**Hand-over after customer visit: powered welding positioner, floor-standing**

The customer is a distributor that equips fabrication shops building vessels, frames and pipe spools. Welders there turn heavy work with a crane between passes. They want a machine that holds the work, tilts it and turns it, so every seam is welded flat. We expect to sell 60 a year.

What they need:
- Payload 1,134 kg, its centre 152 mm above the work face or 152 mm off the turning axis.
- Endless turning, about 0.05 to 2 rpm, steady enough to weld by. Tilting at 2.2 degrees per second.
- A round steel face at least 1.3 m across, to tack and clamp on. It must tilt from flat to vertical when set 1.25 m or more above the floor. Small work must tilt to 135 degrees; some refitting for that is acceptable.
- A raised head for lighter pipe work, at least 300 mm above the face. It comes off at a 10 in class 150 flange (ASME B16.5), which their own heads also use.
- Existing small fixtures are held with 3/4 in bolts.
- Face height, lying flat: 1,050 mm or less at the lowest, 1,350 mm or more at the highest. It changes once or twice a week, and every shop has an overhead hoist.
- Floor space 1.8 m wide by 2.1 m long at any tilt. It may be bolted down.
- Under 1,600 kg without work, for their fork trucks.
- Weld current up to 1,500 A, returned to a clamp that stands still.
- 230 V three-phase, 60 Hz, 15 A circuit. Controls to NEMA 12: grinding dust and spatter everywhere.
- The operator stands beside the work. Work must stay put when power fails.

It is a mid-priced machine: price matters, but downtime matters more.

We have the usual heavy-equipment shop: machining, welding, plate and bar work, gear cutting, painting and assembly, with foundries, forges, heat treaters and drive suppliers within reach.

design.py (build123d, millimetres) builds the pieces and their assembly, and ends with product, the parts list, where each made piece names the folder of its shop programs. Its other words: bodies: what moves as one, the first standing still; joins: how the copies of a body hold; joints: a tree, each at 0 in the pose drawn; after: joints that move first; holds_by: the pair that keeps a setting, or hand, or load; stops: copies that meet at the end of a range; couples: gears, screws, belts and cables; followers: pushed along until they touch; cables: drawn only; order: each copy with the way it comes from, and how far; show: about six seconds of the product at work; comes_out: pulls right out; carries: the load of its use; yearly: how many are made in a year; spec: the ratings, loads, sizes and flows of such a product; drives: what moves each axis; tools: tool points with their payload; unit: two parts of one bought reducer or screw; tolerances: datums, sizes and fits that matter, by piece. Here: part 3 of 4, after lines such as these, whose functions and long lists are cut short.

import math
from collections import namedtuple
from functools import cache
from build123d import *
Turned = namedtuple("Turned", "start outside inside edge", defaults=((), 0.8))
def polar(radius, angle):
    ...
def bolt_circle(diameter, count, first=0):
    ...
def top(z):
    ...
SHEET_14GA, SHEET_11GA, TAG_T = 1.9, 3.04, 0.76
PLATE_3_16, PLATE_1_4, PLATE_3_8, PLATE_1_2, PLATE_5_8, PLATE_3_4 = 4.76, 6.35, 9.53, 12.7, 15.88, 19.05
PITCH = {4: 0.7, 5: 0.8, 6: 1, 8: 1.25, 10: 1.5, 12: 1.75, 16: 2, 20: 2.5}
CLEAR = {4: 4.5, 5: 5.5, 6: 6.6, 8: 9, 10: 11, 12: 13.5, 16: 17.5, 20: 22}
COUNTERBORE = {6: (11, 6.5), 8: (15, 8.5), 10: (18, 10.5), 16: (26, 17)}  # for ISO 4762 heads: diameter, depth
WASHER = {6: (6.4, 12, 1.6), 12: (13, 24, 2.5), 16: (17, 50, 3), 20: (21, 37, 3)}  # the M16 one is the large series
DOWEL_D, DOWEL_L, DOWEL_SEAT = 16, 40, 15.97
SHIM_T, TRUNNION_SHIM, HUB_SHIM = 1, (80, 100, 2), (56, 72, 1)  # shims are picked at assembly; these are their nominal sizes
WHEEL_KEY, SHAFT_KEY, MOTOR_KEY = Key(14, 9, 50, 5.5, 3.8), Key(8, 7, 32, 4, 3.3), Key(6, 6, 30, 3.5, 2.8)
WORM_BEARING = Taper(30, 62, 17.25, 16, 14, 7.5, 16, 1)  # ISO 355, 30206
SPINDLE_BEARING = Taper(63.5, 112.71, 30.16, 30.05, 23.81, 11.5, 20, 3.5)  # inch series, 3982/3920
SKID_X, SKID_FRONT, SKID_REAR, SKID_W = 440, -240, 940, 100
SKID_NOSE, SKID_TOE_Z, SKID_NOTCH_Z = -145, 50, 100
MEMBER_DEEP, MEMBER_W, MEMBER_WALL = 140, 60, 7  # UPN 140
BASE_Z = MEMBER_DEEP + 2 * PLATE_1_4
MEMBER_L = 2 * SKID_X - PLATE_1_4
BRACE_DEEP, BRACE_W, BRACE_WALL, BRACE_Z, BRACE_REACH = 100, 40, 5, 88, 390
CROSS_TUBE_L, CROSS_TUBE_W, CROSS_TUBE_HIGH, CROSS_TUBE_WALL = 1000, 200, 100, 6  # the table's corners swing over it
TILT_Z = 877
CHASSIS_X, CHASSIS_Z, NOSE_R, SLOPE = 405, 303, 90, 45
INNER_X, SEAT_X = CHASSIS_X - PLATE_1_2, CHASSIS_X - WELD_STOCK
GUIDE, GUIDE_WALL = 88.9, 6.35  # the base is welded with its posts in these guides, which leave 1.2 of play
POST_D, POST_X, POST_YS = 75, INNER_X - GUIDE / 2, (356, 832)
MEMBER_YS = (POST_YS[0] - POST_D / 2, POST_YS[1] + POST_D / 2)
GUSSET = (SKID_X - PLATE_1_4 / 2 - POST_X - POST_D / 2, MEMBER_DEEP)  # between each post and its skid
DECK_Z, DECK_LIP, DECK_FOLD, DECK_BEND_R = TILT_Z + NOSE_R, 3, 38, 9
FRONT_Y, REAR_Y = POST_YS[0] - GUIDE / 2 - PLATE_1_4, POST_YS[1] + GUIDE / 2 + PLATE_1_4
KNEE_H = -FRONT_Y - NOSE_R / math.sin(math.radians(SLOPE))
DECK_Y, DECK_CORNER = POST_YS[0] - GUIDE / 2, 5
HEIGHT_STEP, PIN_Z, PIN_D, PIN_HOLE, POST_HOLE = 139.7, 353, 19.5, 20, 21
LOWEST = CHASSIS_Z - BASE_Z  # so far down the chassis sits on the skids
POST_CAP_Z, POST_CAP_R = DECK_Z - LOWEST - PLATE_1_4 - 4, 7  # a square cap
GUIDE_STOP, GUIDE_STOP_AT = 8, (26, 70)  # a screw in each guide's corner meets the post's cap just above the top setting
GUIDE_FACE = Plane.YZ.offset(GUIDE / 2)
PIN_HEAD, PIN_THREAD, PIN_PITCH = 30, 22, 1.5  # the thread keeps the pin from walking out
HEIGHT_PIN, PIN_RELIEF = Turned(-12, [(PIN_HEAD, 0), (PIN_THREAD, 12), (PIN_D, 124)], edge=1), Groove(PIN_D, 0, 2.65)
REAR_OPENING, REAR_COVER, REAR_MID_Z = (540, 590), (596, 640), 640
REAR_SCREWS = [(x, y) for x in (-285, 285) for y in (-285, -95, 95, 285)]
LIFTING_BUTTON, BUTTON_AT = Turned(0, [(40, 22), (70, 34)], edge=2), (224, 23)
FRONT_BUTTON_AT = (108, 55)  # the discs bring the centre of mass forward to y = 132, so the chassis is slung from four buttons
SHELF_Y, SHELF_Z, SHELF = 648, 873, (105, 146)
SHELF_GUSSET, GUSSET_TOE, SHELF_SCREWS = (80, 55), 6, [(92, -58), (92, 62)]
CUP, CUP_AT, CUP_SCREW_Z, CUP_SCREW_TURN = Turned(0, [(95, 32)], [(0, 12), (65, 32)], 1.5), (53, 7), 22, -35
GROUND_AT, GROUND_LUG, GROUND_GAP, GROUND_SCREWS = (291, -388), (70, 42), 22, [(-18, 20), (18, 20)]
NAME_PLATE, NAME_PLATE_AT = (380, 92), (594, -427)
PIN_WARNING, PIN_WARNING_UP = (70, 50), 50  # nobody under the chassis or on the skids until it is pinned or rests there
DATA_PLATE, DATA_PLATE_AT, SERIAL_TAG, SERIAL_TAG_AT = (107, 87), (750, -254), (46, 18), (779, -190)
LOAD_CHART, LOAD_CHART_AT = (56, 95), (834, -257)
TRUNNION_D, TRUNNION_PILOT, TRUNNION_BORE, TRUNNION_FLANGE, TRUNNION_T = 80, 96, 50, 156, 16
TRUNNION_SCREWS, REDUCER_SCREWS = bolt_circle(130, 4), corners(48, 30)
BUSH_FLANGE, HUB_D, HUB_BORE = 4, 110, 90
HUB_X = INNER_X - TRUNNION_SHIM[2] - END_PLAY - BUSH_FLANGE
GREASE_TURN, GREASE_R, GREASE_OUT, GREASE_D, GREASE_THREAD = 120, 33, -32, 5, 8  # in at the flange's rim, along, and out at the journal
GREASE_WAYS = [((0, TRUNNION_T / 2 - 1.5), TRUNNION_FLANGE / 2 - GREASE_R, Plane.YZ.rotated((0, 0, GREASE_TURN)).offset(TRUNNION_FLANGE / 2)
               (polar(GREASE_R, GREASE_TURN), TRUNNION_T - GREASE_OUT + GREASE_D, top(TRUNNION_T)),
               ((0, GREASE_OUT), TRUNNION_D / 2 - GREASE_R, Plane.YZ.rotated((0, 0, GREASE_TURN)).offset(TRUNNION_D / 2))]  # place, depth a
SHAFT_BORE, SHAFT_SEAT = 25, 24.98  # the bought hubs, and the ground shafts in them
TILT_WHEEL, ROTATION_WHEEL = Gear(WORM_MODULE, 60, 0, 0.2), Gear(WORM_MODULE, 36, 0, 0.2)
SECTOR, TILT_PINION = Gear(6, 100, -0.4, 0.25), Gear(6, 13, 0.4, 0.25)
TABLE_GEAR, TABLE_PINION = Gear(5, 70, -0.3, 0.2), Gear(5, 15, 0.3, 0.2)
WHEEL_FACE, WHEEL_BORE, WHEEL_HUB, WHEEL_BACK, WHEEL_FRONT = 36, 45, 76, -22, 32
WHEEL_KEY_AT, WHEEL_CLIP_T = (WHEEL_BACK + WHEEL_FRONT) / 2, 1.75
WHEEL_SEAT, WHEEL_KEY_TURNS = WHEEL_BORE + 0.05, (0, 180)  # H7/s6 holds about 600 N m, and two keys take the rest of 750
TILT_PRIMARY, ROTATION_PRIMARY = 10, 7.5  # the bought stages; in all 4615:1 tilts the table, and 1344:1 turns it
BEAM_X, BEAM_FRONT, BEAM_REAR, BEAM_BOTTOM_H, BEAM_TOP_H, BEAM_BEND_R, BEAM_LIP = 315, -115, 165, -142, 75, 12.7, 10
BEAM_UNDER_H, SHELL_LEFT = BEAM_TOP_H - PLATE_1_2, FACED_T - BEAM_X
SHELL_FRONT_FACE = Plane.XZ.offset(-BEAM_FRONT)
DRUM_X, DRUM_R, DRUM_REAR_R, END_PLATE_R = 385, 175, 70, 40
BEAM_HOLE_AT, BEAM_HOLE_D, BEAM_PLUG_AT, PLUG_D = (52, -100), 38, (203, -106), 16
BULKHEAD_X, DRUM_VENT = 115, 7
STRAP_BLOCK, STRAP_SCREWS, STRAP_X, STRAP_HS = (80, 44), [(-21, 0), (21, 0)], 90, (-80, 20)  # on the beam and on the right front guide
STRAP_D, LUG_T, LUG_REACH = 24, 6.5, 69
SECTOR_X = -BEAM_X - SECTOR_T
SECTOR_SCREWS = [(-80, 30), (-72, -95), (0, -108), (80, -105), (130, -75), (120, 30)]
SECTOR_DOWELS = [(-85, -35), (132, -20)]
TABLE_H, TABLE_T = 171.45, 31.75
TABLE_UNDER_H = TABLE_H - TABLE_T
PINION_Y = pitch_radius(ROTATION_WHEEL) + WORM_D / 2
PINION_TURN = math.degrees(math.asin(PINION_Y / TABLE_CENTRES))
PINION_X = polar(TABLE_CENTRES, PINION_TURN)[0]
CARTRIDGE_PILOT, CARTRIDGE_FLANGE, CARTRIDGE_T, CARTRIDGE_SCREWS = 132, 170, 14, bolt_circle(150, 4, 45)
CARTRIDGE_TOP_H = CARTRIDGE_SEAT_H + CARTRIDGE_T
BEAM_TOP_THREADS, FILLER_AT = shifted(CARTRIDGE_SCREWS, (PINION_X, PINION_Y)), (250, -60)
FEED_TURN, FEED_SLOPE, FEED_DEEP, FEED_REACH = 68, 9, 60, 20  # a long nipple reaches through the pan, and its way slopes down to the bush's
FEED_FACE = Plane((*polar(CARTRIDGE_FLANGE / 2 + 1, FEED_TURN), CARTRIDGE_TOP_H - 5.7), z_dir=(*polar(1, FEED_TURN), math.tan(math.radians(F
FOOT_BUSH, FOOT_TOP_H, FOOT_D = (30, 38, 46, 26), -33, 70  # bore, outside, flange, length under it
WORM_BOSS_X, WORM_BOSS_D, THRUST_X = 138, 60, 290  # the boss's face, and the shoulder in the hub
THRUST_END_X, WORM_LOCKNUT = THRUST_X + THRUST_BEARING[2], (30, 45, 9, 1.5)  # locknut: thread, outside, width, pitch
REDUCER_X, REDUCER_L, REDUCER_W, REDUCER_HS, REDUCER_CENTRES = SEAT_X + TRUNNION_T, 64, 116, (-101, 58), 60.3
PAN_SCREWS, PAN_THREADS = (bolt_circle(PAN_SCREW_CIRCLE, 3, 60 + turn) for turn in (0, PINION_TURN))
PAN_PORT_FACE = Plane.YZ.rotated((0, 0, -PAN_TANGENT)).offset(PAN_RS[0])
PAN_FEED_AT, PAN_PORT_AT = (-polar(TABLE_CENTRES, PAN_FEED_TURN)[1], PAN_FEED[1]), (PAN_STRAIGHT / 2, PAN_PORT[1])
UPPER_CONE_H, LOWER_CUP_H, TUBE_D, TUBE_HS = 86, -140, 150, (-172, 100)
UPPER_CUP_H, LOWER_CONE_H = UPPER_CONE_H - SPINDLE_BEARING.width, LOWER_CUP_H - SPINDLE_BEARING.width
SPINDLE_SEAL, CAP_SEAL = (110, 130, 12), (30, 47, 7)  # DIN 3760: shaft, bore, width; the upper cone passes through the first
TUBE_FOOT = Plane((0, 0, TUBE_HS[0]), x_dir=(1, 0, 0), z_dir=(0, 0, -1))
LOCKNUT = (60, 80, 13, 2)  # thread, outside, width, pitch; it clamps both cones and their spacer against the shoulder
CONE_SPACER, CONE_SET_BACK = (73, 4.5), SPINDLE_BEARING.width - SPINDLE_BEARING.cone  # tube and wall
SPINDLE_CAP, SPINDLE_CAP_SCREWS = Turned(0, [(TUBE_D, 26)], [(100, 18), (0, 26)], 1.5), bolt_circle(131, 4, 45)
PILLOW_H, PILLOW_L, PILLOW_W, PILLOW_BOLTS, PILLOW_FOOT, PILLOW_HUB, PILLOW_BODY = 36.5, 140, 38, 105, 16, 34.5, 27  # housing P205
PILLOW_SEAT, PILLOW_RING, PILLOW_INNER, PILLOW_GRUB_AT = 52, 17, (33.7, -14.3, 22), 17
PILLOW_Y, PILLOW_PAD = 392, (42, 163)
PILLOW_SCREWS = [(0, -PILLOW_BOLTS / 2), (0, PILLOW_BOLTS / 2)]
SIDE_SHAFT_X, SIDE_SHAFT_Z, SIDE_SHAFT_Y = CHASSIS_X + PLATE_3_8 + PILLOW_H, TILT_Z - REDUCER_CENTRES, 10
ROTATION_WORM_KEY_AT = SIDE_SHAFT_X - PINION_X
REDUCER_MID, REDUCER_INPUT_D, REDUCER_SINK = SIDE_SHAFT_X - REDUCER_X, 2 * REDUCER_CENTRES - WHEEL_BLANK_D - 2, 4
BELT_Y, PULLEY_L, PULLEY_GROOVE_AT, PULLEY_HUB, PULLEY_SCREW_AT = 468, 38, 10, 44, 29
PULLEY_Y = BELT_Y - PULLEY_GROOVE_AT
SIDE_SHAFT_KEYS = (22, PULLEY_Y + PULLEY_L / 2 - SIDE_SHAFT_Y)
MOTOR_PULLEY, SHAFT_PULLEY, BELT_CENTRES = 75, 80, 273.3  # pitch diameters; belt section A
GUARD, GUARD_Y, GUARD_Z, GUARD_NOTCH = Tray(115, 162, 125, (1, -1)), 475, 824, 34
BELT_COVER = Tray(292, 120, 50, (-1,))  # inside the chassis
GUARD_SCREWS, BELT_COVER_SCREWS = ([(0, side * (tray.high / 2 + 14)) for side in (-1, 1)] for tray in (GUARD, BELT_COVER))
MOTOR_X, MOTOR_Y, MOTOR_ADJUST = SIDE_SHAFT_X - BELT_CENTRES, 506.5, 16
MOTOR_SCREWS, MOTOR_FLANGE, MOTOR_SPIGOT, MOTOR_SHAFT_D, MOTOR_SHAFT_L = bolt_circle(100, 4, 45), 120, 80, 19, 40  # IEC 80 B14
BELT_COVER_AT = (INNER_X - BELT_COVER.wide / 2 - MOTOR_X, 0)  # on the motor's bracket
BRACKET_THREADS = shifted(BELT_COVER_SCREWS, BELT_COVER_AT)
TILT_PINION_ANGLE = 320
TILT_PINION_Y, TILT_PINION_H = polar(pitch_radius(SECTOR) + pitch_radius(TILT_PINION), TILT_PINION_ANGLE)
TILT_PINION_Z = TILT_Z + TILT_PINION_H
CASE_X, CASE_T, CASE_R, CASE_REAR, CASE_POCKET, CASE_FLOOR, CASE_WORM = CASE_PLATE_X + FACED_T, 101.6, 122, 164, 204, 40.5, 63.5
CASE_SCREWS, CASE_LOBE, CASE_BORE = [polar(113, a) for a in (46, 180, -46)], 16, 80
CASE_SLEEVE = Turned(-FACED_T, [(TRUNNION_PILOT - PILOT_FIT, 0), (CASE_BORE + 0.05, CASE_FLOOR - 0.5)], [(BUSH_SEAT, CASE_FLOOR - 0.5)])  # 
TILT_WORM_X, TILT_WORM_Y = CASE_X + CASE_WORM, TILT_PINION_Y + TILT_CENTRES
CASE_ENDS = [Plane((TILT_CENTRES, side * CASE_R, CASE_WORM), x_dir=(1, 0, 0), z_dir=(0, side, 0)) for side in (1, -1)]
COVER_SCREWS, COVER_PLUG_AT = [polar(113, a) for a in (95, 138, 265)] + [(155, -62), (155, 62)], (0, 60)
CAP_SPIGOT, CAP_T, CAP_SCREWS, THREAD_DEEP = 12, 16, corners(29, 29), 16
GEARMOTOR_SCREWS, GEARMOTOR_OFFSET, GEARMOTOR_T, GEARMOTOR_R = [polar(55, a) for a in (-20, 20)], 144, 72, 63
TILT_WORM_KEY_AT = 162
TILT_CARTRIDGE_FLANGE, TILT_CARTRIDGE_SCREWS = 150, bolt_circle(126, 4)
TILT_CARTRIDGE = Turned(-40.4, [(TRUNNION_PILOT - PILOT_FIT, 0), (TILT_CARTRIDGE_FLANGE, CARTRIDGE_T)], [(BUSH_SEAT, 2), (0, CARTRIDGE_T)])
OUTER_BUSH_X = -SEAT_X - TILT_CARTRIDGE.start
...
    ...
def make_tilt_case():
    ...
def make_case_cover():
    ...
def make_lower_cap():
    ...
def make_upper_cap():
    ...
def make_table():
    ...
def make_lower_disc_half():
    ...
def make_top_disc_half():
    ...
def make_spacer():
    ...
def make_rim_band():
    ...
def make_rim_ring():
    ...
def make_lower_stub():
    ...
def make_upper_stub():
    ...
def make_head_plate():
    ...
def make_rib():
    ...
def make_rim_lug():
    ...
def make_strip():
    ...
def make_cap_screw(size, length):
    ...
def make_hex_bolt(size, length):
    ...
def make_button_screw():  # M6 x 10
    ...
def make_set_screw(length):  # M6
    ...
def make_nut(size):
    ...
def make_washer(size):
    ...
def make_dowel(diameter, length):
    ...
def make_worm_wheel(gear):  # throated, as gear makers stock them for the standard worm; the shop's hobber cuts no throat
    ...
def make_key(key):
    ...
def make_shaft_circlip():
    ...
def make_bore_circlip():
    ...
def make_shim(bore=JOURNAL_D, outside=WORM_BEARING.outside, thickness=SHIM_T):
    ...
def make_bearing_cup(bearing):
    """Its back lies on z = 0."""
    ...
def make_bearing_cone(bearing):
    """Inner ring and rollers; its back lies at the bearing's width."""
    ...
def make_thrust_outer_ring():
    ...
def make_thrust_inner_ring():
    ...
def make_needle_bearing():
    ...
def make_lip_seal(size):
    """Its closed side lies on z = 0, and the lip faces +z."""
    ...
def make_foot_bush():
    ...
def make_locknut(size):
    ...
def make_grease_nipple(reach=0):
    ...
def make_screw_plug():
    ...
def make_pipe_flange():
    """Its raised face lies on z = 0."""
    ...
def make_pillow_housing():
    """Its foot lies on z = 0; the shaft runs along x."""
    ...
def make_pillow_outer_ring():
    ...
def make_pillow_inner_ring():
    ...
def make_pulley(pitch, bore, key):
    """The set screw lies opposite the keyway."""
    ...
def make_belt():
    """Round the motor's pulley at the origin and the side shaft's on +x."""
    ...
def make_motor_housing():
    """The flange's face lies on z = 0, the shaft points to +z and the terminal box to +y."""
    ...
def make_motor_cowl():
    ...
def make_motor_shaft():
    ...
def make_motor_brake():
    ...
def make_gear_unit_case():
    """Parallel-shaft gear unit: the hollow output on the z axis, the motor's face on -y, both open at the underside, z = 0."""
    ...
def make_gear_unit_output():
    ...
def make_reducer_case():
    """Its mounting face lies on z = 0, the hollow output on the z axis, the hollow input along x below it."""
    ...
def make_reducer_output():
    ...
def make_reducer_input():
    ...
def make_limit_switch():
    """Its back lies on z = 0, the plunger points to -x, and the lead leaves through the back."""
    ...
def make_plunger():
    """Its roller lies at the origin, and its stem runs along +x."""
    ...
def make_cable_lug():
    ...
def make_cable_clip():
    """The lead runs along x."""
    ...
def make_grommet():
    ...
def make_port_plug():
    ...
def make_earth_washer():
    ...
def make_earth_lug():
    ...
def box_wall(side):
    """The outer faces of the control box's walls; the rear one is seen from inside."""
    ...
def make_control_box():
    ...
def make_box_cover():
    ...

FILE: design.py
def make_device(device):
    """A panel device on its foot, with a row of terminals on each shoulder."""
    with BuildPart() as body:
        Box(device.width, device.height + 4 * FOOT_OUT, FOOT_T, align=UP)
        Box(device.width, device.height, 0.7 * device.depth, align=UP)
        Box(device.width, device.height - 26, device.depth, align=UP)
        cut_holes([(0, side * (device.height / 2 + FOOT_OUT)) for side in (-1, 1)], CLEAR[4], FOOT_T, top(FOOT_T))
        terminals = [((k + 0.5) * device.width / device.poles - device.width / 2, side * (device.height / 2 - 6.5)) for k in range(device.poles) for side in (-1, 1)]
        cut_holes(terminals, min(6, 0.7 * device.width / device.poles), 4, top(0.7 * device.depth))
    return body.part


def panel_fitting(thread, collar, high, behind):
    revolve(section_sketch(Turned(-behind, [(thread, 0), (collar, high)])), Axis.Z)


def make_panel_nut(thread):
    with BuildPart() as nut:
        hexagon(thread + 6, 0, 4)
        Hole(thread / 2)
    return nut.part


def make_stop_button():
    with BuildPart() as button:
        panel_fitting(OPERATOR, 29.5, 20, 47)
        with Locations((0, 0, 20)):
            Cylinder(20, 19, align=UP)
        fillet(button.edges().group_by(Axis.Z)[-1], 8)
    return button.part


def make_isolator():
    with BuildPart() as switch:
        panel_fitting(OPERATOR, 48, 8, 55)
        with Locations((0, 0, 8)):
            Box(10, 44, 18, align=UP)
    return switch.part


def make_start_button():
    with BuildPart() as button:
        panel_fitting(OPERATOR, 29.5, 11, 30)
        with Locations((0, 0, 11)):
            Cylinder(11, 2, align=UP)
    return button.part


def make_inlet():
    with BuildPart() as inlet:
        panel_fitting(INLET, 56, 26, 30)
        cut_holes([(0, 0)], 44, 20, top(26))
        with Locations(*[(x, y, 6) for x, y in bolt_circle(24, 4, 45)]):
            Cylinder(2.5, 16, align=UP)
    return inlet.part


def make_pendant_socket():
    with BuildPart() as socket:
        panel_fitting(SOCKET, 34, 18, 22)
        cut_holes(bolt_circle(18, 9) + bolt_circle(7, 3), 2.5, 10, top(18))
    return socket.part


def make_gland(thread, lead):
    with BuildPart() as gland:
        panel_fitting(thread, thread + 3, thread + 6, 9)
        hexagon(thread + 4, 0, 5)
        Hole(lead / 2)
    return gland.part


def make_pendant():
    long, wide, high = PENDANT
    with BuildPart() as pendant:
        Box(long, wide, high, align=UP)
        fillet(pendant.edges().filter_by(Axis.Z), 5)
        with Locations(*[(x, 0, high) for x in (-22, 2, 26, 50)]):  # tilt down and up, turn left and right
            Cylinder(9, 3, align=UP)
        with Locations((-50, 0, high)):  # speed
            Cylinder(10, 6, align=UP)
        with Locations(Pos(-long / 2, 0, high / 2) * Rot(0, -90, 0)):
            Cylinder(10, 18, align=UP)
        with Locations(Pos(-25, -wide / 2, high / 2) * Rot(90, 0, 0)):
            Cylinder(7, 3, align=UP)
    return pendant.part


def make_pendant_stop():
    with BuildPart() as button:
        revolve(section_sketch(Turned(0, [(22, 10), (40, 24)])), Axis.Z)
    return button.part


def make_pendant_plug():
    return turned_piece(CORD_PLUG)


# ======== where the pieces lie

RIGHT, REAR, ALOFT = Vector(1, 0, 0), Vector(0, 1, 0), Vector(0, 0, 1)
SIDES, OVER = (1, -1), Rot(180, 0, 0)


def frame(origin, z, x):
    return Location(Plane(origin, x_dir=x, z_dir=z))


def across(x, side=1):
    """On the tilt axis at x, looking to the right (or the left); the frame's own x points to the rear."""
    return frame((x, 0, TILT_Z), side * RIGHT, REAR)


def on_spindle(h):
    return Pos(0, 0, TILT_Z + h)


def pattern(place, points, z=0):
    return [place * Pos(x, y, z) for x, y in points]


def mesh_turn(gear, pinion, direction):
    """The turn that puts a pinion into mesh with the gear from which it lies in this direction."""
    return (direction + 180 + (180 + direction * gear.teeth) / pinion.teeth) % (360 / pinion.teeth)


def key_seat(key, diameter, at):
    return frame((diameter / 2 - key.in_shaft, 0, at), RIGHT, ALOFT)


BRACE_MID = (MEMBER_L / 2 - BRACE_REACH / 2, MEMBER_YS[0] - MEMBER_WALL - BRACE_REACH / 2)
POSTS = [(side * POST_X, y) for side in SIDES for y in POST_YS]
AT_GUIDES = [Pos(x, y, CHASSIS_Z) * Rot(0, 0, 180 * (x > 0)) for x, y in POSTS]

AT_FRONT = frame((0, FRONT_Y, TILT_Z + KNEE_H), -REAR - ALOFT, RIGHT)
AT_REAR = frame((0, REAR_Y, REAR_MID_Z), REAR, -RIGHT)
AT_SHELF = Pos(CHASSIS_X, SHELF_Y, SHELF_Z)
AT_CUP = AT_SHELF * Pos(CUP_AT) * Rot(0, 0, CUP_SCREW_TURN)
AT_GROUNDS = [frame((side * CHASSIS_X, GROUND_AT[0], TILT_Z + GROUND_AT[1]), REAR + ALOFT, side * (ALOFT - REAR)) for side in SIDES]
AT_TRUNNIONS = [across(side * SEAT_X, side) for side in SIDES]
AT_HUBS = [across(side * HUB_X, side) for side in SIDES]
AT_SWITCHES = [across(-INNER_X) * switch_frame(k) for k in (0, 1)]
AT_STRAP_BLOCKS = [frame((STRAP_X, BEAM_REAR, TILT_Z + STRAP_HS[0]), REAR, RIGHT), frame((POST_X - GUIDE / 2, POST_YS[0], TILT_Z + STRAP_HS[1]), -RIGHT, REAR)]
AT_LUGS = [at * Rot(0, 0, 90) for block in AT_STRAP_BLOCKS for at in pattern(block, STRAP_SCREWS, PLATE_5_8)]
AT_CLIPS = [[across(-CHASSIS_X) * clip_frame(*clip) for clip in clips] for clips in LEAD_CLIPS]

TILT_TURN = mesh_turn(SECTOR, TILT_PINION, TILT_PINION_ANGLE)
AT_CASE = across(CASE_X) * Pos(TILT_PINION_Y, TILT_PINION_H)
AT_SLEEVE_END = AT_CASE * Pos(0, 0, CASE_SLEEVE.start)
AT_TILT_CARTRIDGE = frame((-SEAT_X, TILT_PINION_Y, TILT_PINION_Z), -RIGHT, REAR)
AT_TILT_SHAFT = AT_CASE * Pos(0, 0, CASE_WORM) * Rot(0, 0, TILT_TURN)
AT_TILT_WORM = frame((TILT_WORM_X, TILT_WORM_Y, TILT_PINION_Z), ALOFT, -REAR) * Rot(0, 0, -TILT_WHEEL.teeth * TILT_TURN)
AT_CAPS = [AT_CASE * Location(end) for end in CASE_ENDS]
AT_GEAR_UNIT = AT_CAPS[0] * Pos(0, 0, CAP_T)
AT_TILT_MOTOR = AT_GEAR_UNIT * Pos(0, -GEARMOTOR_OFFSET) * Rot(0, 0, -90)
AT_TRIGGERS = [across(SECTOR_X) * Pos(polar(TRIGGER_R, TRIGGER_ANGLES[limit])) * OVER for limit in (0, TILT_LIMIT)]
PLUNGERS_IN = (PLUNGER_TRIP, 0)

TABLE_TURN = mesh_turn(TABLE_GEAR, TABLE_PINION, PINION_TURN)
AT_PINION = Pos(PINION_X, PINION_Y, TILT_Z)
AT_PAN = on_spindle(BEAM_TOP_H) * Rot(0, 0, PINION_TURN)
AT_TABLE_SHAFT = AT_PINION * Rot(0, 0, TABLE_TURN)
AT_ROTATION_WORM = across(PINION_X) * Rot(0, 0, -ROTATION_WHEEL.teeth * (TABLE_TURN + 90))
AT_WHEEL_KEYS = [at * Rot(0, 0, turn) for at in (AT_TILT_SHAFT, AT_TABLE_SHAFT) for turn in WHEEL_KEY_TURNS]
AT_WORM_BEARINGS = [cap * Pos(0, 0, -CAP_SPIGOT) * OVER for cap in AT_CAPS]
AT_FEED = AT_PINION * Location(FEED_FACE)
AT_PORT = AT_PAN * Pos(0, 0, SHEET_11GA) * Location(PAN_PORT_FACE) * Pos(PAN_PORT_AT)
AT_SPINDLE_BEARINGS = [on_spindle(UPPER_CUP_H), on_spindle(LOWER_CUP_H) * OVER]
AT_SPINDLE_CAP = on_spindle(0) * Location(TUBE_FOOT)
AT_SIDE_SHAFT = frame((SIDE_SHAFT_X, 0, SIDE_SHAFT_Z), REAR, RIGHT)
AT_PILLOW = across(CHASSIS_X + PLATE_3_8) * Pos(PILLOW_Y, -REDUCER_CENTRES)
AT_PILLOW_RINGS = AT_SIDE_SHAFT * Pos(0, 0, PILLOW_Y) * OVER
AT_MOTOR = frame((MOTOR_X, MOTOR_Y, SIDE_SHAFT_Z), -REAR, RIGHT)
AT_PULLEYS = [frame((x, PULLEY_Y, SIDE_SHAFT_Z), REAR, RIGHT) for x in (MOTOR_X, SIDE_SHAFT_X)]
AT_GUARD = frame((CHASSIS_X + GUARD.deep, GUARD_Y, GUARD_Z), -RIGHT, -REAR)
AT_BELT_COVER = AT_MOTOR * Pos(*BELT_COVER_AT, PLATE_1_4 + BELT_COVER.deep) * OVER

AT_BOX = frame((-CHASSIS_X, *BOX_AT), -RIGHT, -REAR)
AT_PANEL = AT_BOX * Pos(0, 0, BOX_BOSS + PANEL_T)
AT_BOX_COVER = AT_BOX * Pos(0, 0, BOX[2] + BOX_WALL)
AT_EARTHS = [at * Rot(0, 0, 90) * Pos(0, 0, EARTH_WASHER_T) for at in (AT_PANEL * Pos(EARTH_AT), AT_BOX * Pos(*COVER_EARTH_AT, BOX[2] - COVER_BOSS) * Rot(0, 180, 0))]
AT_OPERATORS = [at * OVER for at in pattern(AT_BOX * Location(box_wall("rear")), OPERATORS)]
AT_ISOLATOR, AT_STOP, AT_START = AT_OPERATORS
AT_MOTOR_GLANDS = [at * OVER for at in pattern(AT_BOX, BOX_LEADS)]
AT_INLET, AT_SOCKET = pattern(AT_BOX * Location(box_wall("lower")), [INLET_AT, SOCKET_AT])
AT_GLANDS = pattern(AT_BOX * Location(box_wall("front")), GLANDS_AT)
BEHIND_WALL = Pos(0, 0, -BOX_WALL) * OVER

LOWER_DISC_Z = TABLE_UNDER_Z - PLATE_3_8
HALVES = [Rot(0, 0, 0), Rot(0, 0, 180)]
AT_FLANGE = Pos(0, 0, FLANGE_Z) * Rot(0, 0, FLANGE_TURN)
AT_PENDANT = Pos(*PENDANT_AT, TOP_Z) * Rot(0, 0, PENDANT_TURN)
AT_CORD_PLUG = Pos(*CORD_PLUG_AT, TOP_Z + CORD_PLUG.outside[1][0] / 2) * Rot(0, 0, CORD_PLUG_TURN) * Rot(0, 90, 0)

if __name__ == "__main__":
    cap_screw, hex_bolt = cache(make_cap_screw), cache(make_hex_bolt)
    sole, web, skid_cap, strap, member, brace, post = make_skid_sole(), make_skid_web(), make_skid_cap(), make_floor_strap(), make_cross_member(), make_brace(), make_post()
    guide, pin, button, anvil, clamp, trunnion = make_guide(), make_height_pin(), make_lifting_button(), make_ground_anvil(), make_ground_clamp(), make_trunnion()
    hub, trunnion_bush, drum_wall, pinion_bush, trigger = make_hub(), make_trunnion_bush(), make_drum_wall(), make_pinion_bush(), make_trigger()
    lower_half, top_half, spacer, rib, strip = make_lower_disc_half(), make_top_disc_half(), make_spacer(), make_rib(), make_strip()
    worm_cup, worm_cone, spindle_cup, spindle_cone = (make(bearing) for bearing in (WORM_BEARING, SPINDLE_BEARING) for make in (make_bearing_cup, make_bearing_cone))
    wheel_key, shaft_key, circlip, dowel, plug, nipple = make_key(WHEEL_KEY), make_key(SHAFT_KEY), make_shaft_circlip(), make_dowel(DOWEL_D, DOWEL_L), make_screw_plug(), make_grease_nipple()
    button_screw, switch, plunger, lug, gland, flange = make_button_screw(), make_limit_switch(), make_plunger(), make_cable_lug(), make_gland(GLAND, LEAD_D), make_pipe_flange()
    assembly = Compound(children=[
        # base
        *[frame((side * SKID_X, 0, 0 if side > 0 else PLATE_1_4), side * ALOFT, REAR) * sole for side in SIDES],  # Skid sole
        *[frame((side * SKID_X - PLATE_1_4 / 2, 0, 0), RIGHT, REAR) * web for side in SIDES],  # Skid web
        *[Pos(side * SKID_X, (SKID_NOSE + SKID_REAR) / 2, BASE_Z - PLATE_1_4) * skid_cap for side in SIDES],  # Skid cap
        *[frame((0, 0, 0 if side > 0 else PLATE_1_4), side * ALOFT, side * RIGHT) * strap for side in SIDES],  # Floor strap
        *[frame((0, y, BASE_Z / 2), side * RIGHT, ALOFT) * member for side, y in zip(SIDES, MEMBER_YS)],  # Cross member
        *[frame((side * BRACE_MID[0], BRACE_MID[1], BRACE_Z), side * REAR - RIGHT, ALOFT) * brace for side in SIDES],  # Brace
        *[Pos(x, y, PLATE_1_4) * post for x, y in POSTS],  # Post
        *[Pos(x, y, POST_CAP_Z) * make_post_cap() for x, y in POSTS],  # Post cap
        *[frame((math.copysign(POST_X + (POST_D + GUSSET[0]) / 2, x), y + PLATE_1_2 / 2, BASE_Z / 2), -REAR, RIGHT) * make_post_gusset() for x, y in POSTS],  # Post gusset
        frame((0, 0, BASE_Z + CROSS_TUBE_HIGH / 2), RIGHT, REAR) * make_cross_tube(),  # Cross tube-1
        # chassis
        across(INNER_X) * make_right_side(),  # Right side-1
        across(-CHASSIS_X) * make_left_side(),  # Left side-1
        across(-INNER_X) * Rot(0, 0, STOP_ANGLE) * Pos(STOP_R, 0) * make_stop_block(),  # Stop block-1
        *[at * guide for at in AT_GUIDES],  # Guide
        *[at * Location(GUIDE_FACE) * Pos(GUIDE_STOP_AT) * cap_screw(GUIDE_STOP, 12) for at in AT_GUIDES],  # Guide stop screw, thread lock
        AT_FRONT * Pos(0, 0, -PLATE_1_4) * make_front_plate(),  # Front plate-1
        Pos(0, DECK_Y, DECK_Z) * make_deck(),  # Deck-1
        AT_REAR * Pos(0, 0, -PLATE_1_4) * make_rear_frame(),  # Rear frame-1
        AT_REAR * make_rear_cover(),  # Rear cover-1
        *[at * button_screw for at in pattern(AT_REAR, REAR_SCREWS, SHEET_11GA)],  # Rear cover screw
        AT_MOTOR * make_motor_bracket(),  # Motor bracket-1
        *[frame((math.copysign(CHASSIS_X, x), y, PIN_Z), math.copysign(1, -x) * RIGHT, REAR) * pin for x, y in POSTS],  # Height pin
        *[frame((side * (POST_X - GUIDE / 2), POST_YS[1], PIN_Z + LOWEST), -side * RIGHT, REAR) * make_pin_pad() for side in SIDES],  # Pin pad
        *[frame((side * CHASSIS_X, y, TILT_Z + h), side * RIGHT, REAR) * button for side in SIDES for y, h in (BUTTON_AT, FRONT_BUTTON_AT)],  # Lifting button
        AT_SHELF * Pos(0, 0, -PLATE_1_4) * make_side_shelf(),  # Side shelf-1
        AT_SHELF * frame((0, PLATE_1_4 - SHELF[1] / 2, 0), -REAR, RIGHT) * make_shelf_gusset(),  # Shelf gusset-1
        AT_SHELF * Pos(SHELF_SCREWS[0]) * cap_screw(5, 25),  # Long shelf screw-1
        AT_SHELF * Pos(SHELF_SCREWS[1]) * cap_screw(5, 10),  # Short shelf screw-1
        AT_CUP * make_cup(),  # Cup-1
        AT_CUP * Pos(0, 0, -PLATE_1_4) * OVER * cap_screw(8, 16),  # Cup screw, thread lock-1
        AT_CUP * frame((CUP.outside[0][0] / 2, 0, CUP_SCREW_Z), RIGHT, REAR) * hex_bolt(12, 20),  # Cup clamp screw-1
        *[at * Pos(0, 0, -GROUND_GAP / 2 - PLATE_1_2) * anvil for at in AT_GROUNDS],  # Ground anvil
        *[at * Pos(0, 0, GROUND_GAP / 2) * clamp for at in AT_GROUNDS],  # Ground clamp
        *[screw * hex_bolt(10, 35) for at in AT_GROUNDS for screw in pattern(at, GROUND_SCREWS, 35 - GROUND_GAP / 2)],  # Ground screw
        across(CHASSIS_X) * Pos(NAME_PLATE_AT) * make_name_plate(),  # Name plate-1
        across(CHASSIS_X) * Pos(DATA_PLATE_AT) * make_data_plate(),  # Data plate-1
        across(CHASSIS_X) * Pos(SERIAL_TAG_AT) * make_serial_tag(),  # Serial tag-1
        across(CHASSIS_X) * Pos(LOAD_CHART_AT) * make_load_chart(),  # Load chart-1
        *[frame((math.copysign(CHASSIS_X, x), y, PIN_Z + PIN_WARNING_UP), math.copysign(1, x) * RIGHT, math.copysign(1, x) * REAR) * make_pin_warning() for x, y in POSTS],  # Pin warning
        *[at * trunnion for at in AT_TRUNNIONS],  # Trunnion
        *[screw * cap_screw(10, 16) for at in AT_TRUNNIONS for screw in pattern(at, TRUNNION_SCREWS, TRUNNION_T - COUNTERBORE[10][1])],  # Trunnion screw, thread lock
        *[at * Location(GREASE_WAYS[0][2]) * Pos(GREASE_WAYS[0][0]) * nipple for at in AT_TRUNNIONS],  # Trunnion nipple
        *[at * Pos(*GREASE_WAYS[1][0], TRUNNION_T - 0.5) * make_set_screw(6) for at in AT_TRUNNIONS],  # Grease way plug, thread lock
        *[across(side * INNER_X, -side) * make_shim(*TRUNNION_SHIM) for side in SIDES],  # Trunnion shim
        # tilt drive
        AT_SLEEVE_END * make_case_plate(),  # Case plate-1
        AT_CASE * make_tilt_case(),  # Tilt case-1
        AT_CASE * make_case_sleeve(),  # Case sleeve-1
        *[at * cap_screw(10, 120) for at in pattern(AT_CASE, CASE_SCREWS, CASE_T + PLATE_1_4)],  # Case screw
        AT_CASE * Pos(0, 0, CASE_T) * make_case_cover(),  # Case cover-1
        *[at * cap_screw(8, 20) for at in pattern(AT_CASE, COVER_SCREWS, CASE_T + PLATE_1_4)],  # Case cover screw
        AT_CASE * Pos(*COVER_PLUG_AT, CASE_T + PLATE_1_4) * plug,  # Filler plug-1
        AT_CAPS[0] * make_upper_cap(),  # Upper cap-1
        AT_CAPS[1] * make_lower_cap(),  # Lower cap-1
        *[screw * cap_screw(8, 20) for at in AT_CAPS for screw in pattern(at, CAP_SCREWS, CAP_T - COUNTERBORE[8][1])],  # Bearing cap screw
        AT_GEAR_UNIT * OVER * make_lip_seal(CAP_SEAL),  # Cap seal-1
        AT_TILT_CARTRIDGE * make_tilt_cartridge(),  # Tilt cartridge-1
        *[at * cap_screw(10, 25) for at in pattern(AT_TILT_CARTRIDGE, TILT_CARTRIDGE_SCREWS, CARTRIDGE_T)],  # Tilt cartridge screw
        AT_TILT_CARTRIDGE * Pos(0, 0, CARTRIDGE_T) * nipple,  # Grease nipple-1
        AT_SLEEVE_END * OVER * pinion_bush,  # Pinion bush-1
        AT_TILT_CARTRIDGE * Pos(0, 0, TILT_CARTRIDGE.start) * OVER * pinion_bush,  # Pinion bush-2
        across(OUTER_BUSH_X + BUSH_FLANGE) * Pos(TILT_PINION_Y, TILT_PINION_H) * make_shim(),  # Pinion shim-1

        AT_TILT_SHAFT * make_tilt_pinion(),  # Tilt pinion-1
        AT_TILT_SHAFT * make_worm_wheel(TILT_WHEEL),  # Tilt wheel-1
        *[at * key_seat(WHEEL_KEY, WHEEL_BORE, WHEEL_KEY_AT) * wheel_key for at in AT_WHEEL_KEYS],  # Wheel key
        AT_TILT_SHAFT * Pos(0, 0, WHEEL_FRONT) * circlip,  # Wheel circlip-1
        AT_TILT_WORM * make_tilt_worm(),  # Tilt worm-1
        AT_TILT_WORM * key_seat(SHAFT_KEY, SHAFT_BORE, TILT_WORM_KEY_AT) * shaft_key,  # Shaft key-1
        *[at * worm_cup for at in AT_WORM_BEARINGS],  # Worm bearing cup
        *[at * worm_cone for at in AT_WORM_BEARINGS],  # Worm bearing cone
        AT_CAPS[1] * Pos(0, 0, -CAP_SPIGOT) * make_shim(),  # Worm shim-1
        AT_GEAR_UNIT * make_gear_unit_case(),  # Tilt gear unit-1
        AT_TILT_WORM * Pos(0, 0, CASE_R + CAP_T) * make_gear_unit_output(),  # Tilt gear unit output-1
        *[at * OVER * cap_screw(8, 30) for at in pattern(AT_CAPS[0], GEARMOTOR_SCREWS)],  # Gear unit screw
        AT_TILT_MOTOR * make_motor_housing(),  # Tilt motor-1
        AT_TILT_MOTOR * make_motor_brake(),  # Tilt brake-1
        AT_TILT_MOTOR * make_motor_cowl(),  # Tilt motor cowl-1
        *[at * switch for at in AT_SWITCHES],  # Limit switch
        *[at * Pos(pressed - PLUNGER_OUT, 0, SWITCH_W / 2) * plunger for at, pressed in zip(AT_SWITCHES, PLUNGERS_IN)],  # Plunger
        *[screw * OVER * cap_screw(5, 20) for at in AT_SWITCHES for screw in pattern(at, SWITCH_SCREWS, -PLATE_1_2)],  # Switch screw
        *[at * Pos(*SWITCH_LEAD_AT, -PLATE_1_2) * OVER * make_grommet() for at in AT_SWITCHES],  # Grommet
        *[at * make_cable_clip() for clips in AT_CLIPS for at in clips],  # Lead clip
        *[at * Pos(0, CLIP_SCREW_AT, CLIP_T) * cap_screw(5, 10) for clips in AT_CLIPS for at in clips],  # Lead clip screw
        # beam
        on_spindle(0) * make_beam_shell(),  # Beam shell-1
        on_spindle(BEAM_UNDER_H) * make_beam_top(),  # Beam top-1
        across(-BEAM_X) * make_end_plate(),  # End plate-1
        *[across(x) * drum_wall for x in (BEAM_X, DRUM_X - PLATE_1_2)],  # Drum wall
        across(BEAM_X + PLATE_1_2) * make_drum_band(),  # Drum band-1
        across(BULKHEAD_X) * make_bulkhead(),  # Bulkhead-1
        across(WORM_BOSS_X) * make_worm_boss(),  # Worm boss-1
        AT_PINION * make_foot_boss(),  # Foot boss-1
        on_spindle(0) * make_spindle_tube(),  # Spindle tube-1
        *[at * hub for at in AT_HUBS],  # Hub
        *[at * trunnion_bush for at in AT_HUBS],  # Trunnion bush
        on_spindle(0) * Location(SHELL_FRONT_FACE) * Pos(BEAM_PLUG_AT) * plug,  # Filler plug-2
        on_spindle(BEAM_TOP_H) * Pos(FILLER_AT) * plug,  # Filler plug-3
        across(SECTOR_X) * make_sector(),  # Sector-1
        *[at * OVER * cap_screw(16, 55) for at in pattern(across(SECTOR_X), SECTOR_SCREWS)],  # Sector screw
        *[at * dowel for at in pattern(across(SHELL_LEFT), SECTOR_DOWELS, -DOWEL_L)],  # Sector dowel
        *[at * make_dowel(STOP_PIN_D, STOP_PIN_L) for at in pattern(across(-BEAM_X), STOP_PINS, -STOP_PIN_L)],  # Stop pin
        *[at * trigger for at in AT_TRIGGERS],  # Trigger
        *[at * Pos(0, 0, TRIGGER_HIGH - TRIGGER_BORE_DEEP) * cap_screw(10, 25) for at in AT_TRIGGERS],  # Trigger screw
        *[at * make_strap_block() for at in AT_STRAP_BLOCKS],  # Strap block
        *[at * lug for at in AT_LUGS],  # Strap lug
        *[at * Pos(0, 0, LUG_T) * hex_bolt(12, 20) for at in AT_LUGS],  # Strap screw, thread lock
        # rotation drive
        AT_MOTOR * make_motor_housing(),  # Rotation motor-1
        AT_MOTOR * make_motor_brake(),  # Rotation brake-1
        AT_MOTOR * make_motor_cowl(),  # Rotation motor cowl-1
        AT_MOTOR * make_motor_shaft(),  # Rotation motor shaft-1
        *[at * make_washer(6) for at in pattern(AT_MOTOR, MOTOR_SCREWS, PLATE_1_4)],  # Motor washer
        *[at * cap_screw(6, 20) for at in pattern(AT_MOTOR, MOTOR_SCREWS, PLATE_1_4 + WASHER[6][2])],  # Motor screw, thread lock
        AT_PULLEYS[0] * make_pulley(MOTOR_PULLEY, MOTOR_SHAFT_D, MOTOR_KEY),  # Motor pulley-1
        AT_PULLEYS[1] * make_pulley(SHAFT_PULLEY, SHAFT_BORE, SHAFT_KEY),  # Shaft pulley-1
        *[at * frame((-d / 2 - 10, 0, PULLEY_SCREW_AT), -RIGHT, REAR) * make_set_screw(10) for at, d in zip(AT_PULLEYS, (MOTOR_SHAFT_D, SHAFT_SEAT))],  # Pulley screw, thread lock
        AT_MOTOR * Pos(0, 0, MOTOR_Y - BELT_Y) * make_belt(),  # Belt-1
        AT_GUARD * make_belt_guard(),  # Belt guard-1
        *[at * OVER * button_screw for at in pattern(AT_GUARD, GUARD_SCREWS, GUARD.deep - SHEET_14GA)],  # Guard screw
        AT_BELT_COVER * make_belt_cover(),  # Belt cover-1
        *[at * button_screw for at in pattern(AT_MOTOR, BRACKET_THREADS, PLATE_1_4 + SHEET_14GA)],  # Belt cover screw
        AT_SIDE_SHAFT * Pos(0, 0, SIDE_SHAFT_Y) * make_side_shaft(),  # Side shaft-1
        AT_SIDE_SHAFT * key_seat(SHAFT_KEY, SHAFT_BORE, SIDE_SHAFT_Y + SIDE_SHAFT_KEYS[0]) * shaft_key,  # Shaft key-2
        AT_SIDE_SHAFT * key_seat(SHAFT_KEY, SHAFT_BORE, SIDE_SHAFT_Y + SIDE_SHAFT_KEYS[1]) * shaft_key,  # Shaft key-3
        AT_PILLOW * Pos(0, 0, -PLATE_3_8) * make_bearing_pad(),  # Bearing pad-1
        AT_PILLOW * make_pillow_housing(),  # Pillow block-1
        AT_PILLOW_RINGS * make_pillow_outer_ring(),  # Pillow block outer ring-1
        AT_PILLOW_RINGS * make_pillow_inner_ring(),  # Pillow block inner ring-1
        AT_PILLOW_RINGS * frame((SHAFT_SEAT / 2 + 6, 0, PILLOW_GRUB_AT), RIGHT, REAR) * make_set_screw(6),  # Pillow block grub screw-1
        *[at * make_washer(12) for at in pattern(AT_PILLOW, PILLOW_SCREWS, PILLOW_FOOT)],  # Pillow block washer
        *[at * hex_bolt(12, 40) for at in pattern(AT_PILLOW, PILLOW_SCREWS, PILLOW_FOOT + WASHER[12][2])],  # Pillow block bolt
        across(REDUCER_X) * make_reducer_case(),  # Reducer-1
        AT_SIDE_SHAFT * make_reducer_input(),  # Reducer input-1
        AT_ROTATION_WORM * Pos(0, 0, REDUCER_X - PINION_X) * make_reducer_output(),  # Reducer output-1
        *[at * cap_screw(8, 70) for at in pattern(across(REDUCER_X), REDUCER_SCREWS, REDUCER_L - REDUCER_SINK)],  # Reducer screw
        AT_ROTATION_WORM * make_rotation_worm(),  # Rotation worm-1
        AT_ROTATION_WORM * key_seat(SHAFT_KEY, SHAFT_BORE, ROTATION_WORM_KEY_AT) * shaft_key,  # Shaft key-4
        across(WORM_BOSS_X - 0.5, -1) * make_needle_bearing(),  # Needle bearing-1
        across(THRUST_X) * make_thrust_outer_ring(),  # Thrust bearing outer ring-1
        across(THRUST_X) * make_thrust_inner_ring(),  # Thrust bearing inner ring-1
        across(THRUST_END_X) * make_locknut(WORM_LOCKNUT),  # Worm locknut-1
        across(THRUST_END_X) * make_shim(*HUB_SHIM),  # Hub shim-1
        across(THRUST_END_X + SHIM_T) * make_bore_circlip(),  # Bore circlip-1
        AT_TABLE_SHAFT * make_table_pinion(),  # Table pinion-1
        AT_TABLE_SHAFT * make_worm_wheel(ROTATION_WHEEL),  # Rotation wheel-1
        AT_TABLE_SHAFT * Pos(0, 0, WHEEL_BACK - WHEEL_CLIP_T) * circlip,  # Wheel circlip-2
        AT_PINION * make_table_cartridge(),  # Table cartridge-1
        *[at * cap_screw(10, 25) for at in pattern(AT_PINION, CARTRIDGE_SCREWS, CARTRIDGE_TOP_H)],  # Table cartridge screw, thread lock
        AT_PINION * Pos(0, 0, CARTRIDGE_TOP_H) * pinion_bush,  # Pinion bush-3
        AT_PINION * Pos(0, 0, FOOT_TOP_H) * make_foot_bush(),  # Foot bush-1
        AT_PAN * make_gear_pan_floor(),  # Gear pan floor-1
        AT_PAN * Pos(0, 0, SHEET_11GA) * make_gear_pan_wall(),  # Gear pan wall-1
        *[at * button_screw for at in pattern(AT_PAN, PAN_SCREWS, SHEET_11GA)],  # Gear pan screw, thread lock
        AT_FEED * Pos(0, 0, FEED_REACH - 1) * make_grease_nipple(FEED_REACH),  # Long nipple-1
        AT_PORT * make_port_plug(),  # Port plug-1
        # spindle and table
        on_spindle(0) * make_spindle(),  # Spindle-1
        *[at * spindle_cup for at in AT_SPINDLE_BEARINGS],  # Spindle bearing cup
        *[at * spindle_cone for at in AT_SPINDLE_BEARINGS],  # Spindle bearing cone
        on_spindle(LOWER_CUP_H - CONE_SET_BACK) * make_cone_spacer(),  # Cone spacer-1
        on_spindle(LOWER_CONE_H) * OVER * make_locknut(LOCKNUT),  # Locknut-1
        on_spindle(TUBE_HS[1]) * OVER * make_lip_seal(SPINDLE_SEAL),  # Spindle seal-1
        AT_SPINDLE_CAP * make_spindle_cap(),  # Spindle cap-1
        *[at * cap_screw(6, 30) for at in pattern(AT_SPINDLE_CAP, SPINDLE_CAP_SCREWS, SPINDLE_CAP.outside[0][1] - COUNTERBORE[6][1])],  # Spindle cap screw
        AT_SPINDLE_CAP * Pos(0, 0, SPINDLE_CAP.outside[0][1]) * nipple,  # Grease nipple-2
        on_spindle(TABLE_UNDER_H) * make_table(),  # Table-1
        on_spindle(TABLE_UNDER_H - GEAR_T) * make_table_gear(),  # Table gear-1
        *[at * cap_screw(16, 40) for at in pattern(on_spindle(TABLE_H), SPINDLE_SCREWS, -COUNTERBORE[16][1])],  # Spindle screw
        *[at * cap_screw(16, 40) for at in pattern(on_spindle(TABLE_H), GEAR_SCREWS, -COUNTERBORE[16][1])],  # Gear screw
        *[at * dowel for at in pattern(on_spindle(TABLE_UNDER_H), GEAR_DOWELS, -DOWEL_L / 2)],  # Gear dowel
        # discs and pedestal
        *[Pos(0, 0, LOWER_DISC_Z) * turn * lower_half for turn in HALVES],  # Lower disc half
        *[Pos(0, 0, TOP_UNDER_Z) * turn * top_half for turn in HALVES],  # Top disc half
        *[Pos(x, y, TABLE_Z) * spacer for x, y in SPACERS],  # Spacer
        *[Pos(x, y, LOWER_DISC_Z) * OVER * make_washer(16) for x, y in SPACERS],  # Disc washer
        *[Pos(x, y, LOWER_DISC_Z - WASHER[16][2]) * OVER * hex_bolt(16, 70) for x, y in SPACERS],  # Disc bolt
        Pos(0, 0, TOP_UNDER_Z - BAND_HIGH) * make_rim_band(),  # Rim band-1
        Pos(0, 0, RING_Z) * make_rim_ring(),  # Rim ring-1
        Pos(0, 0, TOP_Z) * make_lower_stub(),  # Lower stub-1
        Pos(0, 0, FLANGE_Z + PIPE_SETBACK) * make_upper_stub(),  # Upper stub-1
        *[at * flange for at in (AT_FLANGE * OVER, AT_FLANGE)],  # Pipe flange
        *[at * make_washer(20) for z in (FLANGE_T, -FLANGE_T - WASHER[20][2]) for at in pattern(AT_FLANGE, FLANGE_HOLES, z)],  # Flange washer
        *[at * hex_bolt(20, 90) for at in pattern(AT_FLANGE, FLANGE_HOLES, FLANGE_T + WASHER[20][2])],  # Flange bolt
        *[at * OVER * make_nut(20) for at in pattern(AT_FLANGE, FLANGE_HOLES, -FLANGE_T - WASHER[20][2])],  # Flange nut
        Pos(0, 0, HEAD_Z - PLATE_1_4) * make_head_plate(),  # Head plate-1
        *[Rot(0, 0, RIB_TURN + 90 * k) * frame((RIB_FROM + RIB[0] / 2, PLATE_3_8 / 2, HEAD_Z + RIB[1] / 2), -REAR, RIGHT) * rib for k in range(4)],  # Rib
        Rot(0, 0, LUG_TURN) * frame((LUG_RADIUS - PLATE_3_4 / 2, 0, TOP_Z), RIGHT, REAR) * make_rim_lug(),  # Rim lug-1
        *[Pos(x, y, TOP_Z) * Rot(0, 0, turn) * strip for x, y, turn in STRIPS],  # Strip
        Pos(*STUD_AT, TOP_Z) * make_nut(12),  # Disc nut-1
        Pos(*SMALL_STUD_AT, TOP_Z) * make_nut(8),  # Small disc nut-1
        AT_PENDANT * make_pendant(),  # Pendant-1
        AT_PENDANT * frame((PENDANT[0] / 2, 0, PENDANT[2] / 2), RIGHT, REAR) * make_pendant_stop(),  # Pendant stop-1
        AT_CORD_PLUG * make_pendant_plug(),  # Pendant plug-1
        # controls
        AT_BOX * make_control_box(),  # Control box-1
        AT_BOX * Pos(0, 0, BOX_BOSS) * make_mounting_panel(),  # Mounting panel-1
        *[at * cap_screw(8, 25) for at in pattern(AT_PANEL, BOX_SCREWS)],  # Box screw
        *[at * make_gland(MOTOR_LEAD_GLAND, MOTOR_CABLE_D) for at in AT_MOTOR_GLANDS],  # Power gland
        *[at * BEHIND_WALL * make_panel_nut(MOTOR_LEAD_GLAND) for at in AT_MOTOR_GLANDS],  # Power gland nut
        AT_PANEL * Pos(DEVICES["Fuse block"].at) * make_device(DEVICES["Fuse block"]),  # Fuse block-1
        AT_PANEL * Pos(DEVICES["Line contactor"].at) * make_device(DEVICES["Line contactor"]),  # Line contactor-1
        AT_PANEL * Pos(DEVICES["Transformer"].at) * make_device(DEVICES["Transformer"]),  # Transformer-1
        AT_PANEL * Pos(DEVICES["Inverter"].at) * make_device(DEVICES["Inverter"]),  # Inverter-1
        AT_PANEL * Pos(DEVICES["Tilt starter"].at) * make_device(DEVICES["Tilt starter"]),  # Tilt starter-1
        AT_PANEL * Pos(DEVICES["Terminal block"].at) * make_device(DEVICES["Terminal block"]),  # Terminal block-1
        *[at * cap_screw(4, 10) for at in pattern(AT_PANEL, PANEL_THREADS, FOOT_T)],  # Device screw
        *[at * OVER * make_earth_washer() for at in AT_EARTHS],  # Earth lock washer
        *[at * make_earth_lug() for at in AT_EARTHS],  # Earth lug
        *[at * Pos(0, 0, EARTH_LUG_T) * cap_screw(4, 6) for at in AT_EARTHS],  # Earth screw
        AT_BOX * Pos(0, 0, BOX[2]) * make_box_cover(),  # Box cover-1
        *[at * button_screw for at in pattern(AT_BOX_COVER, BOX_COVER_SCREWS)],  # Box cover screw
        AT_ISOLATOR * make_isolator(),  # Isolator-1
        AT_STOP * make_stop_button(),  # Stop button-1
        AT_START * make_start_button(),  # Start button-1
        *[at * BEHIND_WALL * make_panel_nut(OPERATOR) for at in AT_OPERATORS],  # Switch nut
        AT_INLET * make_inlet(),  # Supply inlet-1
        AT_INLET * BEHIND_WALL * make_panel_nut(INLET),  # Inlet nut-1
        AT_SOCKET * make_pendant_socket(),  # Pendant socket-1
        AT_SOCKET * BEHIND_WALL * make_panel_nut(SOCKET),  # Socket nut-1
        *[at * gland for at in AT_GLANDS],  # Gland
        *[at * BEHIND_WALL * make_panel_nut(GLAND) for at in AT_GLANDS],  # Gland nut
    ])


# ======== the product

GREEN, YELLOW, BROWN, GREY, BARE, PLAIN = "#76ab8e paint", "#cdb44e paint", "#4f3b33 paint", "#8d9294 paint", "bare steel", "blackened steel"
S235, S355, C45, CRMO, MNCR, BRONZE = "mild steel S235", "structural steel S355", "steel C45", "alloy steel 42CrMo4", "case-hardening steel 16MnCr5", "phosphor bronze"


def made(material, finish, *names):
    return {name: {"folder": name.lower().replace(" ", "_"), "material": material, "finish": finish} for name in names}


def standard(size, *names, **more):
    return {name: {"bought": size, **more} for name in names}


def unit(name, material, finish, grams, **more):
    return {"bought": name, "material": material, "finish": finish, "grams": grams, **more}


def thread(male, d, start, end, pitch=None):
    return {"male": male, "d": d, "pitch": pitch or PITCH[d], "from": list(start), "to": list(end)}


def tapped(points, d, start, end):
    return [thread(False, d, (x, y, start), (x, y, end)) for x, y in points]


def panel_part(name, grams, d, behind, finish="black plastic"):
    return unit(name, "PA6 with brass contacts", finish, grams, threads=[thread(True, d, (0, 0, 0), (0, 0, -behind), 1.5)])


def locknut(number, size, grams):
    d, _, width, pitch = size
    return unit(f"self-locking bearing locknut KMK {number}, M{d} x {pitch}", "steel", "bright steel", grams, threads=[thread(False, d, (0, 0, 0), (0, 0, width), pitch)])


def worm_wheel(gear, grams):
    return unit(f"throated worm wheel DIN 3976, module {gear.module}, {gear.teeth} teeth, bore {WHEEL_BORE} H7, two keyways", "aluminium bronze CuAl10Fe5Ni5", "bronze", grams)


def panel_nut(d):
    return unit(f"locknut M{d} x 1.5", "nickel-plated brass", "nickel", d // 2, threads=[thread(False, d, (0, 0, 0), (0, 0, 4), 1.5)])


def copies(name, last, first=1):
    return [f"{name}-{k}" for k in range(first, last + 1)]


def one(*names):
    return [name if name[-1].isdigit() else name + "-1" for name in names]


def joined(how, host, *names):
    return [[name, *one(host), how] for name in one(*names)]


def put(names, way=None, travel=None, **more):
    names = [names] if isinstance(names, str) else names
    step = {"put": [name if name[0] == "@" else one(name)[0] for name in names], **more}
    return step if way is None else {**step, "from": list(way), "travel": travel}


def route(names, *moves):
    return put(names, path=[list(move) for move in moves])


def way(place, *direction):
    """A direction in a piece's frame (its z, if none is given), as the product's frame has it."""
    return (place * Pos(direction or (0, 0, 1))).position - place.position


def trunnion_steps(k, outward):
    fitted = [put(f"Trunnion-{k}"), put(f"Grease way plug, thread lock-{k}", outward, 20), put(f"Trunnion nipple-{k}", way(AT_TRUNNIONS[k - 1], *polar(1, GREASE_TURN), 0), 20)]
    return {"group": f"trunnion {k}", "steps": fitted}, put(f"@trunnion {k}", outward, 180), put(copies("Trunnion screw, thread lock", 4 * k, 4 * k - 3), outward, 120)


def fits(*features):
    """Each is a point on a round face, or on a bore's axis, and its band; the first is the datum."""
    return {"general": "ISO 2768-mK", "datums": [list(features[0][0])], "features": [{"at": list(at), "size": band, "ra": 1.6} for at, band in features]}


def on_step(turned, k, band):
    """The middle of a turned piece's step, clear of its keyways, and the band about its drawn size."""
    (diameter, end), start = turned.outside[k], turned.outside[k - 1][1] if k else turned.start
    return (0, diameter / 2, (start + end) / 2), band


def hinge(name, on, place, **more):
    return {"name": name, "type": "hinge", "on": on, "moves": name, "at": list(place.position), "axis": list(way(place)), **more}


def via(at, direction, place=Location(), body="chassis"):
    return [body, list((place * Pos(at)).position), list(way(place, *direction))]


def boxed(*points):
    """Points in the control box's frame, each a place and a direction."""
    return [via(at, direction, AT_BOX) for at, direction in points]


def cable(d, *through, finish="black rubber"):
    return {"d": d, "finish": finish, "through": list(through)}


def terminal(name, row, along=0):
    """A place on a device's upper (1) or lower (-1) row of terminals, in the control box's frame."""
    device = DEVICES[name]
    return device.at[0] + along, device.at[1] + row * device.height / 2, BOX_BOSS + PANEL_T + 0.5 * device.depth


def face_of(name, along=0):
    device = DEVICES[name]
    return device.at[0] + along, device.at[1], BOX_BOSS + PANEL_T + device.depth


def behind(k, depth):
    """A place on the axis of an operator, inside the control box."""
    return depth - BOX[0] / 2, *OPERATORS[k]


def through_gland(place, inward=True):
    points = [via((0, 0, z), -Z if inward else Z, place) for z in (30, -10)]
    return points if inward else points[::-1]


def on_disc(at, layer, heading):
    return via((*at, TOP_Z + CORD_D * (0.55 + 0.95 * layer)), (*polar(1, heading), 0), body="table")


def coil(start, step=60):
    """The stowed cord, wound clockwise round the pedestal."""
    points = []
    for angle in range(0, 360 * (len(CORD_TURNS) - 1) + 1, step):
        turn, share = angle // 360, angle % 360 / 360
        radius, layer = (a + (b - a) * share for a, b in zip(CORD_TURNS[turn], (CORD_TURNS + CORD_TURNS[-1:])[turn + 1]))
        points.append(on_disc(polar(radius, start - angle), layer, start - angle - 90))
    return points


TILT_GEARMOTOR = f"induction gear motor 230 V 3-phase 550 W, parallel shaft {TILT_PRIMARY}:1, hollow output {SHAFT_BORE}, spring brake 8 N m"
ROTATION_MOTOR = "induction motor IEC 80 B14, 230 V 3-phase 1100 W, 1725 rpm, inverter duty to 120 Hz, spring brake 8 N m"
REDUCER = f"worm gearbox reducer, {REDUCER_CENTRES} centres, {ROTATION_PRIMARY}:1, hollow input and output {SHAFT_BORE}"
PILLOW = "pillow block ball bearing, bore 25, with grub screw"
SWITCH = "roller plunger limit switch 250 V 10 A, normally closed, with lead"
HAND_PENDANT = "hand pendant 24 V, with emergency stop, four hold-to-run buttons and a speed potentiometer"
THRUST_UNIT = "double-row angular contact ball bearing 3306-2RS, 30 x 72 x 30.2"
BOX_NAME = "steel enclosure NEMA 12, 310 x 430 x 180, screwed cover"
WORM_ROLLERS, SPINDLE_ROLLERS, RACE = "taper roller bearing 30206, 30 x 62 x 17.25", "taper roller bearing 3982/3920, 63.5 x 112.71 x 30.16", "bearing steel 100Cr6"
PINS_OUT = {f"pin {k}": 360 * math.ceil(HEIGHT_PIN.outside[-1][1] / PIN_PITCH + 2) for k in (1, 2, 3, 4)}
X, Y, Z = RIGHT, REAR, ALOFT
EARTH_LUG_END = (18, 0, 2.7)
LUG_END, STRAP_HEADINGS = (LUG_REACH, 0, STRAP_D / 2 + 3), (Y - Z, 4 * X + 3 * Y, Z)  # down the front plate, across, and up to the guide
PAYLOAD_KG, PAYLOAD_ABOVE, TILT_TORQUE, ROTATION_TORQUE = 1134, 152.4, 5500, 1695

base_steps = [
    put(copies("Skid sole", 2)), put(copies("Floor strap", 2), Z, 30), put(copies("Skid web", 2), Z, 30), put(copies("Cross member", 2), Z, 170),
    put("Brace-1", -X - Y, 120), put("Brace-2", X - Y, 120), put(copies("Post gusset", 4), Z, 170), put(copies("Skid cap", 2), Z, 30), put(copies("Post", 4), Z, 170),
    put(copies("Post cap", 4), Z, 30), put("Cross tube", Z, 30)]

chassis_weld_steps = [
    put("Left side"), put(copies("Guide", 4, 3) + ["Stop block"], X, 50), put("Front plate", -Y, 300), put("Rear frame", Y, 30), put("Case plate", X, 750),
    put(copies("Guide", 2), X, 120), put("Right side", X, 30), put(copies("Pin pad", 2) + ["Strap block-2"], Z, 520),
    put("Motor bracket", Z, 260), put("Deck", Z, 60),
    put(copies("Lifting button", 2) + ["Side shelf", "Bearing pad", "Ground anvil-1", "Ground clamp-1", "Name plate", "Data plate", "Serial tag", "Load chart"] + copies("Pin warning", 2), X, 30),
    put("Shelf gusset", X, 110), put(copies("Lifting button", 4, 3) + ["Ground anvil-2", "Ground clamp-2"] + copies("Pin warning", 4, 3), -X, 30)]
